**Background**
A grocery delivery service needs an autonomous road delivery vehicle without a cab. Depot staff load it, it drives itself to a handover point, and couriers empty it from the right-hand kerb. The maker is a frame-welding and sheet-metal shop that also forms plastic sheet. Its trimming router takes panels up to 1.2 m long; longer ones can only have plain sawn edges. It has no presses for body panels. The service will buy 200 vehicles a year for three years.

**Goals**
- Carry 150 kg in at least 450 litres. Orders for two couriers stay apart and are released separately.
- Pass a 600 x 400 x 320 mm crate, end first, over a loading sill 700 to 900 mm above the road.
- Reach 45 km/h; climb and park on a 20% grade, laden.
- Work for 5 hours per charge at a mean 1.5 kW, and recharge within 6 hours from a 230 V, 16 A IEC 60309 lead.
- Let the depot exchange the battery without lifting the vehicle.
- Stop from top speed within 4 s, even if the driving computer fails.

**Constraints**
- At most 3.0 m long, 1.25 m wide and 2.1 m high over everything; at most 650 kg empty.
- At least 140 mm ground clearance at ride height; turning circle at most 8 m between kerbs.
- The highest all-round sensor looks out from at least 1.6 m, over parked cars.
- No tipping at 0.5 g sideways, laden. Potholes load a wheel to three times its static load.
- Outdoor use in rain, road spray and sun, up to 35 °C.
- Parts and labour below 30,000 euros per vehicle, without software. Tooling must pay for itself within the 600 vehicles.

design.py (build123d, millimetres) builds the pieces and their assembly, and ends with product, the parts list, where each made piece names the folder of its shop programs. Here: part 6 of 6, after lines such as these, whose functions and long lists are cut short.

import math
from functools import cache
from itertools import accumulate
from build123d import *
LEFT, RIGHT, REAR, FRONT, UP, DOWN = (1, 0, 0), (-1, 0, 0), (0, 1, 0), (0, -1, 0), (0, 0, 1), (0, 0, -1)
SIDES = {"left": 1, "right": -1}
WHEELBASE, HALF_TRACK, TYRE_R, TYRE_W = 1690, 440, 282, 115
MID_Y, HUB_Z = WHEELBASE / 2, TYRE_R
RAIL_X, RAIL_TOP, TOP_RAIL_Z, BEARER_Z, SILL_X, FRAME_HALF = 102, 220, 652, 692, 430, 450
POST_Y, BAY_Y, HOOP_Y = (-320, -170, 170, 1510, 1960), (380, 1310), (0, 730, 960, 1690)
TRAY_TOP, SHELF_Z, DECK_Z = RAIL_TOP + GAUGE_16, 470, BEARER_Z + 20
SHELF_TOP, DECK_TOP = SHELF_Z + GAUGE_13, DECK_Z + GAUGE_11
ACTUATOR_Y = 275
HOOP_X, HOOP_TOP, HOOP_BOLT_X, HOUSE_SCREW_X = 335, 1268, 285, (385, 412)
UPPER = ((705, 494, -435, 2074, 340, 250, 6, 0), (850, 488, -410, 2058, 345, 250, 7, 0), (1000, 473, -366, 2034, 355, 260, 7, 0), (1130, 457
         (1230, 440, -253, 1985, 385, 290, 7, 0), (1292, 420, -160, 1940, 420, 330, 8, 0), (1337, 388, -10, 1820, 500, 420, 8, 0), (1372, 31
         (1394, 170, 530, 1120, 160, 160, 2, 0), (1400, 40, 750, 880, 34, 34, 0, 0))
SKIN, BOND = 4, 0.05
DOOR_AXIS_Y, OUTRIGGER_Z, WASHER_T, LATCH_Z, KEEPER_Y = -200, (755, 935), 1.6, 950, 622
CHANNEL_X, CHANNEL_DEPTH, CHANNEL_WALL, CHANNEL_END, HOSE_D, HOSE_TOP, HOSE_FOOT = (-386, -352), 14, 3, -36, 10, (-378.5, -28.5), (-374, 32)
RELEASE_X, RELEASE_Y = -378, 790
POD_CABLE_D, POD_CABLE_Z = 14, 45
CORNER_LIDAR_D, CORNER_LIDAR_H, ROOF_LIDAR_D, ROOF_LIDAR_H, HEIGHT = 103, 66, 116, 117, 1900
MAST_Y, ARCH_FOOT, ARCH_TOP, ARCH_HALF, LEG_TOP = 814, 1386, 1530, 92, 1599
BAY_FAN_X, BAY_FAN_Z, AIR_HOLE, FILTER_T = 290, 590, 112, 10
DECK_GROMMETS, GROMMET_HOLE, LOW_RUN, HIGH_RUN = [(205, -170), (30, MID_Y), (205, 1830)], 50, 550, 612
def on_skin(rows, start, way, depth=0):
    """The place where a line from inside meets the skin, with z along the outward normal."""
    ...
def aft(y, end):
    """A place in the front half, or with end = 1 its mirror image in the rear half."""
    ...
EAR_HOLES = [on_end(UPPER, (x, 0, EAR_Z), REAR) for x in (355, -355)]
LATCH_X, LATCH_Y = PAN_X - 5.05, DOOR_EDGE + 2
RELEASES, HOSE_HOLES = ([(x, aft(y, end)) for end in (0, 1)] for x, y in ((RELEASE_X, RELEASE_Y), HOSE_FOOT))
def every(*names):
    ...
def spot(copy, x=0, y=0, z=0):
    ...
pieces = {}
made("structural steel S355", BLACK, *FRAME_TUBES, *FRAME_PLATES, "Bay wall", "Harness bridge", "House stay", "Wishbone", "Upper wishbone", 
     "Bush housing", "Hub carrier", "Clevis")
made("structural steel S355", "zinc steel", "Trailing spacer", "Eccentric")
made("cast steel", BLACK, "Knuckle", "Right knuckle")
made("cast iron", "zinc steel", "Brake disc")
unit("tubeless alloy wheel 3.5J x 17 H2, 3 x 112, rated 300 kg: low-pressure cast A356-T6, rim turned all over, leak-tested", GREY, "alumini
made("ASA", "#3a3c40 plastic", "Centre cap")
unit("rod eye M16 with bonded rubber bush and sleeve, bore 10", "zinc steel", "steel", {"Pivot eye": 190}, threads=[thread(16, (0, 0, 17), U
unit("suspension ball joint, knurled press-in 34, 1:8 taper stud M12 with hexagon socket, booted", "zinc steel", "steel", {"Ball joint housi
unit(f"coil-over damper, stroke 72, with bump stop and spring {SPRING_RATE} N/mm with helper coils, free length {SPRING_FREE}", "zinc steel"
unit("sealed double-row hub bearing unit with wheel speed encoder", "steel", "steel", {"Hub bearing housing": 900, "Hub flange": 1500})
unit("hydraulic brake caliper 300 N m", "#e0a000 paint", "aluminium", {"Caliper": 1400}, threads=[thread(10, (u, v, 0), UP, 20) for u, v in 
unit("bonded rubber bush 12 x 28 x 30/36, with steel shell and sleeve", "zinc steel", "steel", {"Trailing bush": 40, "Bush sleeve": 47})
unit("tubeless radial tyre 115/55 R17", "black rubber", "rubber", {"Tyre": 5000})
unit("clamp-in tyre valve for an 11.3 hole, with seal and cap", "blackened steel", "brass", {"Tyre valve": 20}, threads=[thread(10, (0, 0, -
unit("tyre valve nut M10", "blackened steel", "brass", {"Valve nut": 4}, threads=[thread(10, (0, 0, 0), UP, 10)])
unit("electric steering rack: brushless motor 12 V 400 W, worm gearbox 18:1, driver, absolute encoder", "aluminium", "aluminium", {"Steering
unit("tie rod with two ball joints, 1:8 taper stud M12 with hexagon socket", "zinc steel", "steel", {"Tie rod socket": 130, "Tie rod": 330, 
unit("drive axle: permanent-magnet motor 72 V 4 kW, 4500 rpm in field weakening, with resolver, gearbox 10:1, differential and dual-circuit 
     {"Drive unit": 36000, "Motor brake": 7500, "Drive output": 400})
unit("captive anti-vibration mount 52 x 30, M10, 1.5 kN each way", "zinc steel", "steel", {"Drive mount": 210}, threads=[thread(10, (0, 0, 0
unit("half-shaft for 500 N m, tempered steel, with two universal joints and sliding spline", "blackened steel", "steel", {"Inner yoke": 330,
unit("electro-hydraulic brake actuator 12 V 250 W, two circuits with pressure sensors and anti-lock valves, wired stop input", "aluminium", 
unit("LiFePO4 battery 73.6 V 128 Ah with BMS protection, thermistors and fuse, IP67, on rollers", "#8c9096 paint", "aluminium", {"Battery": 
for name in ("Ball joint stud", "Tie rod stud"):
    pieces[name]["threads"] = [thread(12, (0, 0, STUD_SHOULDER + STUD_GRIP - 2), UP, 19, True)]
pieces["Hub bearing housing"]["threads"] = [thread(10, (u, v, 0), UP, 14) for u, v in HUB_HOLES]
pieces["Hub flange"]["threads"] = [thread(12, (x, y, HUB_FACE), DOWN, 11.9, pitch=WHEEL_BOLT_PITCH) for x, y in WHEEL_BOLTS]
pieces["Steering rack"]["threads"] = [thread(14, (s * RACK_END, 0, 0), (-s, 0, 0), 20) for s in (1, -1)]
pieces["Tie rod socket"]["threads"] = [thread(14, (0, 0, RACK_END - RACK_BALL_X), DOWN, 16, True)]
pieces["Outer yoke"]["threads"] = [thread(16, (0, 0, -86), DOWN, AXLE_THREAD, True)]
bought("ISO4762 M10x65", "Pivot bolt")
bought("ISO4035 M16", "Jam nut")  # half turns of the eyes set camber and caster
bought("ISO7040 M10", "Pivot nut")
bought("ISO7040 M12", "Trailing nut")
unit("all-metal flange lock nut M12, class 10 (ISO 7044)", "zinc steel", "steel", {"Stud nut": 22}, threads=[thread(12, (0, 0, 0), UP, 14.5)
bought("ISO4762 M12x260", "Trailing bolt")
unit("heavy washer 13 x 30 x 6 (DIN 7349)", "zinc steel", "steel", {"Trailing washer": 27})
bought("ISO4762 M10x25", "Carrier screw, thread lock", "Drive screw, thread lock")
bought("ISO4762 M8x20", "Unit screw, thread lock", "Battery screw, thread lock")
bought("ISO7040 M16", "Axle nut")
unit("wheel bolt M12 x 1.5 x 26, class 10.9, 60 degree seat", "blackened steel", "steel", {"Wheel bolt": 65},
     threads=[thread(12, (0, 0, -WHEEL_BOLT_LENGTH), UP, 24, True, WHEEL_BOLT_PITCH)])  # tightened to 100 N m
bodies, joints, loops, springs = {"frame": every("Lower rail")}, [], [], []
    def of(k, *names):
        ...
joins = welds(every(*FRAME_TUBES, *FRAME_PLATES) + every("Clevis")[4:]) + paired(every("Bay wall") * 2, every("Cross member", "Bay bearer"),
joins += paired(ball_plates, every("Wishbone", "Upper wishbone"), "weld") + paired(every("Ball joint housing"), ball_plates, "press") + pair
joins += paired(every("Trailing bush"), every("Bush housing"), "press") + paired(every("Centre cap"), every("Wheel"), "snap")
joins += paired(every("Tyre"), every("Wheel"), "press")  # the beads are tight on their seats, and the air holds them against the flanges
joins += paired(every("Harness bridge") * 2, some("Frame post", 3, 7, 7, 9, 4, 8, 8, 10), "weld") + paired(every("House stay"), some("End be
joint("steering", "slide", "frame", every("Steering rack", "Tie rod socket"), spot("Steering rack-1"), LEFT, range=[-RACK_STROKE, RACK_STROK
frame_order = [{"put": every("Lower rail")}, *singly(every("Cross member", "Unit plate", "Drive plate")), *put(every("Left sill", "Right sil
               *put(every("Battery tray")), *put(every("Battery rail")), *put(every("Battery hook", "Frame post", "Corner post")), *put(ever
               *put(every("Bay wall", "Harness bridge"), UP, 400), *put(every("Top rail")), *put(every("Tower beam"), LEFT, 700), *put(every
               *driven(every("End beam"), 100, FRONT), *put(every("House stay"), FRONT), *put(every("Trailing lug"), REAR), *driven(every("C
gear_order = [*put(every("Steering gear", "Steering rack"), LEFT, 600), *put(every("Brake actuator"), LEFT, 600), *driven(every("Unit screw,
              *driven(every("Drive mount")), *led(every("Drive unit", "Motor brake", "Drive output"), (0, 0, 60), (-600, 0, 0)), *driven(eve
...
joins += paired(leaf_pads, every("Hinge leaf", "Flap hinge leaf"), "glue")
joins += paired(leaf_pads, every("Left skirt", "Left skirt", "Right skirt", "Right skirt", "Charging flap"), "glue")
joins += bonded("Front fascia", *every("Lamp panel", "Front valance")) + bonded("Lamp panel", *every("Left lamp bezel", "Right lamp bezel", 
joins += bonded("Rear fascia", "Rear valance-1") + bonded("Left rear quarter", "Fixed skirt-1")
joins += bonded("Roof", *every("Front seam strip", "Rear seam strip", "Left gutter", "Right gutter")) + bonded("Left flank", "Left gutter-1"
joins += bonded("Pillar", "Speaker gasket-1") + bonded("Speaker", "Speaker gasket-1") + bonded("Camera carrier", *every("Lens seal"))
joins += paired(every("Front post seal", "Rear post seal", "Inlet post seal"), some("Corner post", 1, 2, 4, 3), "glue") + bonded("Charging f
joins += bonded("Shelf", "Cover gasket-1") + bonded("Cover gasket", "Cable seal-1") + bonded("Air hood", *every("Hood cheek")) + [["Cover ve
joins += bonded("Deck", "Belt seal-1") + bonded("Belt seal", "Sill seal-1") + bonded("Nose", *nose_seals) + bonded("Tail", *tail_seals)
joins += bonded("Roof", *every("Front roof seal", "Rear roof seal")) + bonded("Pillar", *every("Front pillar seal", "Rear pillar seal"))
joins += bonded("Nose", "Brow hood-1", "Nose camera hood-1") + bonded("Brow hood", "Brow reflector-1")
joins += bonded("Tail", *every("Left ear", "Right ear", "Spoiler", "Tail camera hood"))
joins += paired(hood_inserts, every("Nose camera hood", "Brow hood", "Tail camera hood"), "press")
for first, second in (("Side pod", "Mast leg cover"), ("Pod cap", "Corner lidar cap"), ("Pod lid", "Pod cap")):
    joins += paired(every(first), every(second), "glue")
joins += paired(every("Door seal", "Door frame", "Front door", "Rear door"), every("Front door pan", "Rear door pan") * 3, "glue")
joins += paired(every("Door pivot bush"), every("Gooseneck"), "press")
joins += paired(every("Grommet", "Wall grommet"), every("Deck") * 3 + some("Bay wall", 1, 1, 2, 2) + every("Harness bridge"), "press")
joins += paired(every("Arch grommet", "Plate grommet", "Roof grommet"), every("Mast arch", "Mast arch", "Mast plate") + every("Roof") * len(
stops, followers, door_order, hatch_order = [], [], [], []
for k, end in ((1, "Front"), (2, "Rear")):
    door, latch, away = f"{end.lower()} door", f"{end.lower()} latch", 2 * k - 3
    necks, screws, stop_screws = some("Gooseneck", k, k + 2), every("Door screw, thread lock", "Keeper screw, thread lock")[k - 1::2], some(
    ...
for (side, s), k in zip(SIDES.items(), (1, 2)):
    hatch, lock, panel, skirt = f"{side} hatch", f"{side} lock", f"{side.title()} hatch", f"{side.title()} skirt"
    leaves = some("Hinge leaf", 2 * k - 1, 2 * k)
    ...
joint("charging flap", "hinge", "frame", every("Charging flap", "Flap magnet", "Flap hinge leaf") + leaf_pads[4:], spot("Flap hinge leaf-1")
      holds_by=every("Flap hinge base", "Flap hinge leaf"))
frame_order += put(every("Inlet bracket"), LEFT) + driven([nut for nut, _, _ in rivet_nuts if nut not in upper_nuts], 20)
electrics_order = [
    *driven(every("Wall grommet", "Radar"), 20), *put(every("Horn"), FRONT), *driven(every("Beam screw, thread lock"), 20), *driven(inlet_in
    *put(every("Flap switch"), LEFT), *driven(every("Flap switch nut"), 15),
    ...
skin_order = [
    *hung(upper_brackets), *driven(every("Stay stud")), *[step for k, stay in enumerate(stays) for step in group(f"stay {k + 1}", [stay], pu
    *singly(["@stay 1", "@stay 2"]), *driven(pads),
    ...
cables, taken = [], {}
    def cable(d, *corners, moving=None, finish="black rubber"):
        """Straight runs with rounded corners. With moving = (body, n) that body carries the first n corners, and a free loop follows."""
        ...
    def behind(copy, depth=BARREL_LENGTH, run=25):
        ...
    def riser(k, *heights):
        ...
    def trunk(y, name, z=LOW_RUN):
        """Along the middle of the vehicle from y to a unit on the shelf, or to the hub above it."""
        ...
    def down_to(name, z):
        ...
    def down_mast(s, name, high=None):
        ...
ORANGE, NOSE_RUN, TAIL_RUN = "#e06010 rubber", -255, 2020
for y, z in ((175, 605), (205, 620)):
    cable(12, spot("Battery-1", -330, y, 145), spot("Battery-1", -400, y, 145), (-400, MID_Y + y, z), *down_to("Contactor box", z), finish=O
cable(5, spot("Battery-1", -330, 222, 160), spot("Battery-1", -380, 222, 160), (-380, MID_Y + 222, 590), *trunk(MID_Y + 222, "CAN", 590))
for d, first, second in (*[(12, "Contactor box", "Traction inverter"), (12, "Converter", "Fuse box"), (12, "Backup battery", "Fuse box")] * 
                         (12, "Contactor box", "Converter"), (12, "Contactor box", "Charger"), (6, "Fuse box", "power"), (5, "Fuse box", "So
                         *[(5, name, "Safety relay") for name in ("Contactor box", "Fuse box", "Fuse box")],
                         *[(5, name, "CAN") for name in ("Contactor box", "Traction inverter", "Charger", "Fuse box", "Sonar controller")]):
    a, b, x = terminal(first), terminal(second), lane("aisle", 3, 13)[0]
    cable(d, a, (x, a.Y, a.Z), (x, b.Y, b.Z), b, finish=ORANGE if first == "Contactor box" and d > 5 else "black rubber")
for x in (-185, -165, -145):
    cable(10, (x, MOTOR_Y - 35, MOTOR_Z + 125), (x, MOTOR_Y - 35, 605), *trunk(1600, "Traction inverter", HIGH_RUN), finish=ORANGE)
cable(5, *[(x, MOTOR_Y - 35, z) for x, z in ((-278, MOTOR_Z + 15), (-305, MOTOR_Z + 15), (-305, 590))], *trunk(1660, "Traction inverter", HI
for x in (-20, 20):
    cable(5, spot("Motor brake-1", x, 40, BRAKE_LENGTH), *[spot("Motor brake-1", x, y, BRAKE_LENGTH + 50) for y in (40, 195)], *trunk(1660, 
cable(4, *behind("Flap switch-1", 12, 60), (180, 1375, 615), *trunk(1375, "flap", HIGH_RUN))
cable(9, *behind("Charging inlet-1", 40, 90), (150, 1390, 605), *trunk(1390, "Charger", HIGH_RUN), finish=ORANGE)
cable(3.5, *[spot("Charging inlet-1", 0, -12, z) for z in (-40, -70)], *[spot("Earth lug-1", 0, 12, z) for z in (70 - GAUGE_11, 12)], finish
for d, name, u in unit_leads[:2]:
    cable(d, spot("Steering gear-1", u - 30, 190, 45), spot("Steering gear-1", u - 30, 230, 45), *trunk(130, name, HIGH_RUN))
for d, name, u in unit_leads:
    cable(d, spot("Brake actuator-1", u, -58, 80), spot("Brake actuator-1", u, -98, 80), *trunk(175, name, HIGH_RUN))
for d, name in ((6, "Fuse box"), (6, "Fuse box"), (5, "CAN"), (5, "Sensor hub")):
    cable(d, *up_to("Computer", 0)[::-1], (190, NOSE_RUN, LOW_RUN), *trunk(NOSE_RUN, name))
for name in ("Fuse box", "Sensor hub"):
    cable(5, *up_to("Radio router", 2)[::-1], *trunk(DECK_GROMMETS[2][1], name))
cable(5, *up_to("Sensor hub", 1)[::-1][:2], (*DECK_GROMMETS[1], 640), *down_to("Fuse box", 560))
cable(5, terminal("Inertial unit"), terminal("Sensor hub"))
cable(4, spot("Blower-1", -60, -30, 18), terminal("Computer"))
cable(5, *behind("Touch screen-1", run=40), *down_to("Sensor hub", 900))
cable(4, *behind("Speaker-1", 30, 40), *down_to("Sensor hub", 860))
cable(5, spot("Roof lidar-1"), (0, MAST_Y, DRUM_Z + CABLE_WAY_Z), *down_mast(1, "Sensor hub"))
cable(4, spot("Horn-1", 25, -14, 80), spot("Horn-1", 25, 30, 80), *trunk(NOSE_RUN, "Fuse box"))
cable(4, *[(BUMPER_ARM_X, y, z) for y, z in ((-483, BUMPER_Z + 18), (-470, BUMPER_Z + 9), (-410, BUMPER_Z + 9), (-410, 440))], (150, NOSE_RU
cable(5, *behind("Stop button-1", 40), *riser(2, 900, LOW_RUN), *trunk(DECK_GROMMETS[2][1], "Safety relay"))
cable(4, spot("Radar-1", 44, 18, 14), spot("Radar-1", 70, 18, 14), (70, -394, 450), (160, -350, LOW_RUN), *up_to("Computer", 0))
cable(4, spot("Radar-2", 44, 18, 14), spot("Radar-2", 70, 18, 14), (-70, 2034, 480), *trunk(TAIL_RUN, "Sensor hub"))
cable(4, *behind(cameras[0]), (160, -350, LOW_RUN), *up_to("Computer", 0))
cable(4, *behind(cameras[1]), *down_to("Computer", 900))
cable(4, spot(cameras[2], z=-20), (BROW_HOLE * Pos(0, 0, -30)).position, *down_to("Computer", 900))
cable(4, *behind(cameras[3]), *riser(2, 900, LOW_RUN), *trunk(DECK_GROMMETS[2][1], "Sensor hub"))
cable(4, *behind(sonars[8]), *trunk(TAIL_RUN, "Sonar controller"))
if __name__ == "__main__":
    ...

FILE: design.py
    for (side, s), k in zip(SIDES.items(), (0, 1)):
        for lamp in of(k + 1, "Headlamp", "Signal lamp"):
            cable(4, *behind(lamp, 14), (150 * s, NOSE_RUN, LOW_RUN), *trunk(NOSE_RUN, "Fuse box"))
        cable(4, *behind(sonars[k], run=18), (200 * s, -385, 460), (150 * s, NOSE_RUN, LOW_RUN), *trunk(NOSE_RUN, "Sonar controller"))
        cable(4, ((BAY_FAN_X - 60) * s, BAY_Y[0] + 25, BAY_FAN_Z - 30), *trunk(BAY_Y[0] + 25, "Fuse box"))
        for fitting, y in ((sonars[k + 2], 250), (f"Side marker-{k + 1}", 295), (sonars[k + 4], 1440)):
            cable(4, *behind(fitting, run=40), (180 * s, y, 625), *trunk(y, "Sonar controller" if fitting in sonars else "Fuse box"))
        for fitting in (sonars[k + 6], f"Tail lamp-{k + 1}"):
            cable(4, *behind(fitting), (150 * s, TAIL_RUN, LOW_RUN), *trunk(TAIL_RUN, "Sonar controller" if fitting in sonars else "Fuse box"))
        inside = spot(f"Pod base-{k + 1}", 200, 0, POD_CABLE_Z)
        cable(6, spot(f"Pod base-{k + 1}", CORNER_LIDAR_D / 2 - 0.5, 0, POD_CABLE_Z), inside, (*inside[:2], 900), *down_to("Computer", 900))
        cable(4, spot(f"Latch-{k + 1}", y=72), spot(f"Latch-{k + 1}", y=120), *riser(1, 900, HIGH_RUN), *trunk(MID_Y - 100, "latches", HIGH_RUN))
        cable(5, spot(f"Latch-{k + 1}", RELEASE_X - LATCH_X, 72), (*RELEASES[k], LATCH_Z), spot(f"Release pull-{k + 1}", z=16))  # Bowden cable
        spout, post_face = on_skin(UPPER, (HOSE_TOP[0], aft(HOSE_TOP[1], k), DECK_TOP + 100), UP, SKIN + CHANNEL_DEPTH + CHANNEL_WALL).position, -HOOP_X - 16 - HOSE_D / 2
        cable(HOSE_D, spout, spout - Vector(0, 0, 50), *[(post_face, aft(5, k), z) for z in (1090, 775)], *[(*HOSE_HOLES[k], z) for z in (735, DECK_Z)])  # drain hose
        cable(4, *behind(cameras[k + 4], run=16), *[(EAR_HOLES[k] * Pos(0, 0, z)).position for z in (16, -40)], *riser(2, 900, LOW_RUN), *trunk(DECK_GROMMETS[2][1], "Sensor hub"))
        cable(4, *behind(cameras[k + 6], run=14), (330 * s, MAST_Y, 1435), *down_mast(s, "Sensor hub", 1435))
        cable(4, *behind(f"Antenna-{k + 1}", run=20), *down_mast(s, "Inertial unit", 1438))
        for camera in cameras[k + 8::2]:
            cable(4, *behind(camera), *down_mast(s, "Sensor hub"))

        def mirror_run(*points, lift=0):
            return [(s * x, y, z + lift) for x, y, z in points]

        front_loop = [(355, 180, HUB_Z), (355, 150, 440), (335, 15, 440), (335, 15, 540), (170, 230, 540)]
        rear_loop = [(368, WHEELBASE + 180, HUB_Z), (368, WHEELBASE + 180, 345), (368, 1400, 345), (170, 1390, 345), (170, 1390, 600)]
        for end, y, loop, moving in (("front", 0, front_loop, f"{side} knuckle"), ("rear", WHEELBASE, rear_loop, f"{side} trailing arm")):
            carried, port = 4 if end == "front" else 3, ACTUATOR_Y + (-15 if end == "front" else 15)
            bay = [(12, 1390, HIGH_RUN - 4), (12, 310, HIGH_RUN - 4), (120, 290, 500)] * (end == "rear")
            cable(6, *mirror_run((413, y + 148, HUB_Z), (413, y + 180, HUB_Z), *loop, *bay, (120, port, RAIL_TOP + 80), (55, port, RAIL_TOP + 80)), moving=(moving, carried + 2))
            cable(4, *mirror_run((412, y + 20, HUB_Z + 36), (412, y + 20, 355), (412, y + 150, 355)), *mirror_run((412, y + 180, HUB_Z), *loop, *bay, lift=8),
                  *mirror_run((128, port, RAIL_TOP + 50), (45, port, RAIL_TOP + 50)), moving=(moving, carried + 4))

    level = {f"{side} {arm}": 0 for side in SIDES for arm in ("trailing arm", "lower wishbone")}
    jacking = 2.2  # degrees by which the inner wheel's spring gives at full lock, since the kingpin leans
    product = {
        "name": "Autonomous road delivery vehicle",
        "yearly": 200,
        "pieces": pieces, "bodies": bodies, "joins": joins, "joints": joints, "loops": loops, "stops": stops, "followers": followers, "springs": springs,
        "drives": drives, "rolls": rolls, "cables": cables,
        "order": frame_order + gear_order + electrics_order + skin_order + wheel_order,
        "tools": [{"on": box, "at": spot(box, z=SKIN), "payload_kg": 75} for box in every("Front cargo box", "Rear cargo box")],
        "carries": [{"on": every("Front cargo box", "Rear cargo box"), "newtons": 1470}],
        "show": [{"move": {"roll": 1200, **level}, "seconds": 1.3}, {"move": {"steering": 50, **level, "left lower wishbone": jacking}, "seconds": 0.6},
                 {"move": {"steering": -50, **level, "right lower wishbone": jacking}, "seconds": 0.9},
                 {"move": {"steering": 0, "roll": 1800, **level}, "seconds": 1}, {"move": {"front latch": 15, "rear latch": 15}, "seconds": 0.8},
                 {"move": {"front door": 85, "rear door": 85}, "seconds": 1.3}, {"move": {"front door": 0, "rear door": 0}, "seconds": 1},
                 {"move": {"front latch": 0, "rear latch": 0}, "seconds": 0.8}],
        "spec": {"grams": 564000,
                 "size": [None, None, HEIGHT], "volts": 73.6, "watts": 1500, "run_hours": 5, "use": "vehicle, outdoor"},  # watts: the mean in service at 20 km/h
    }
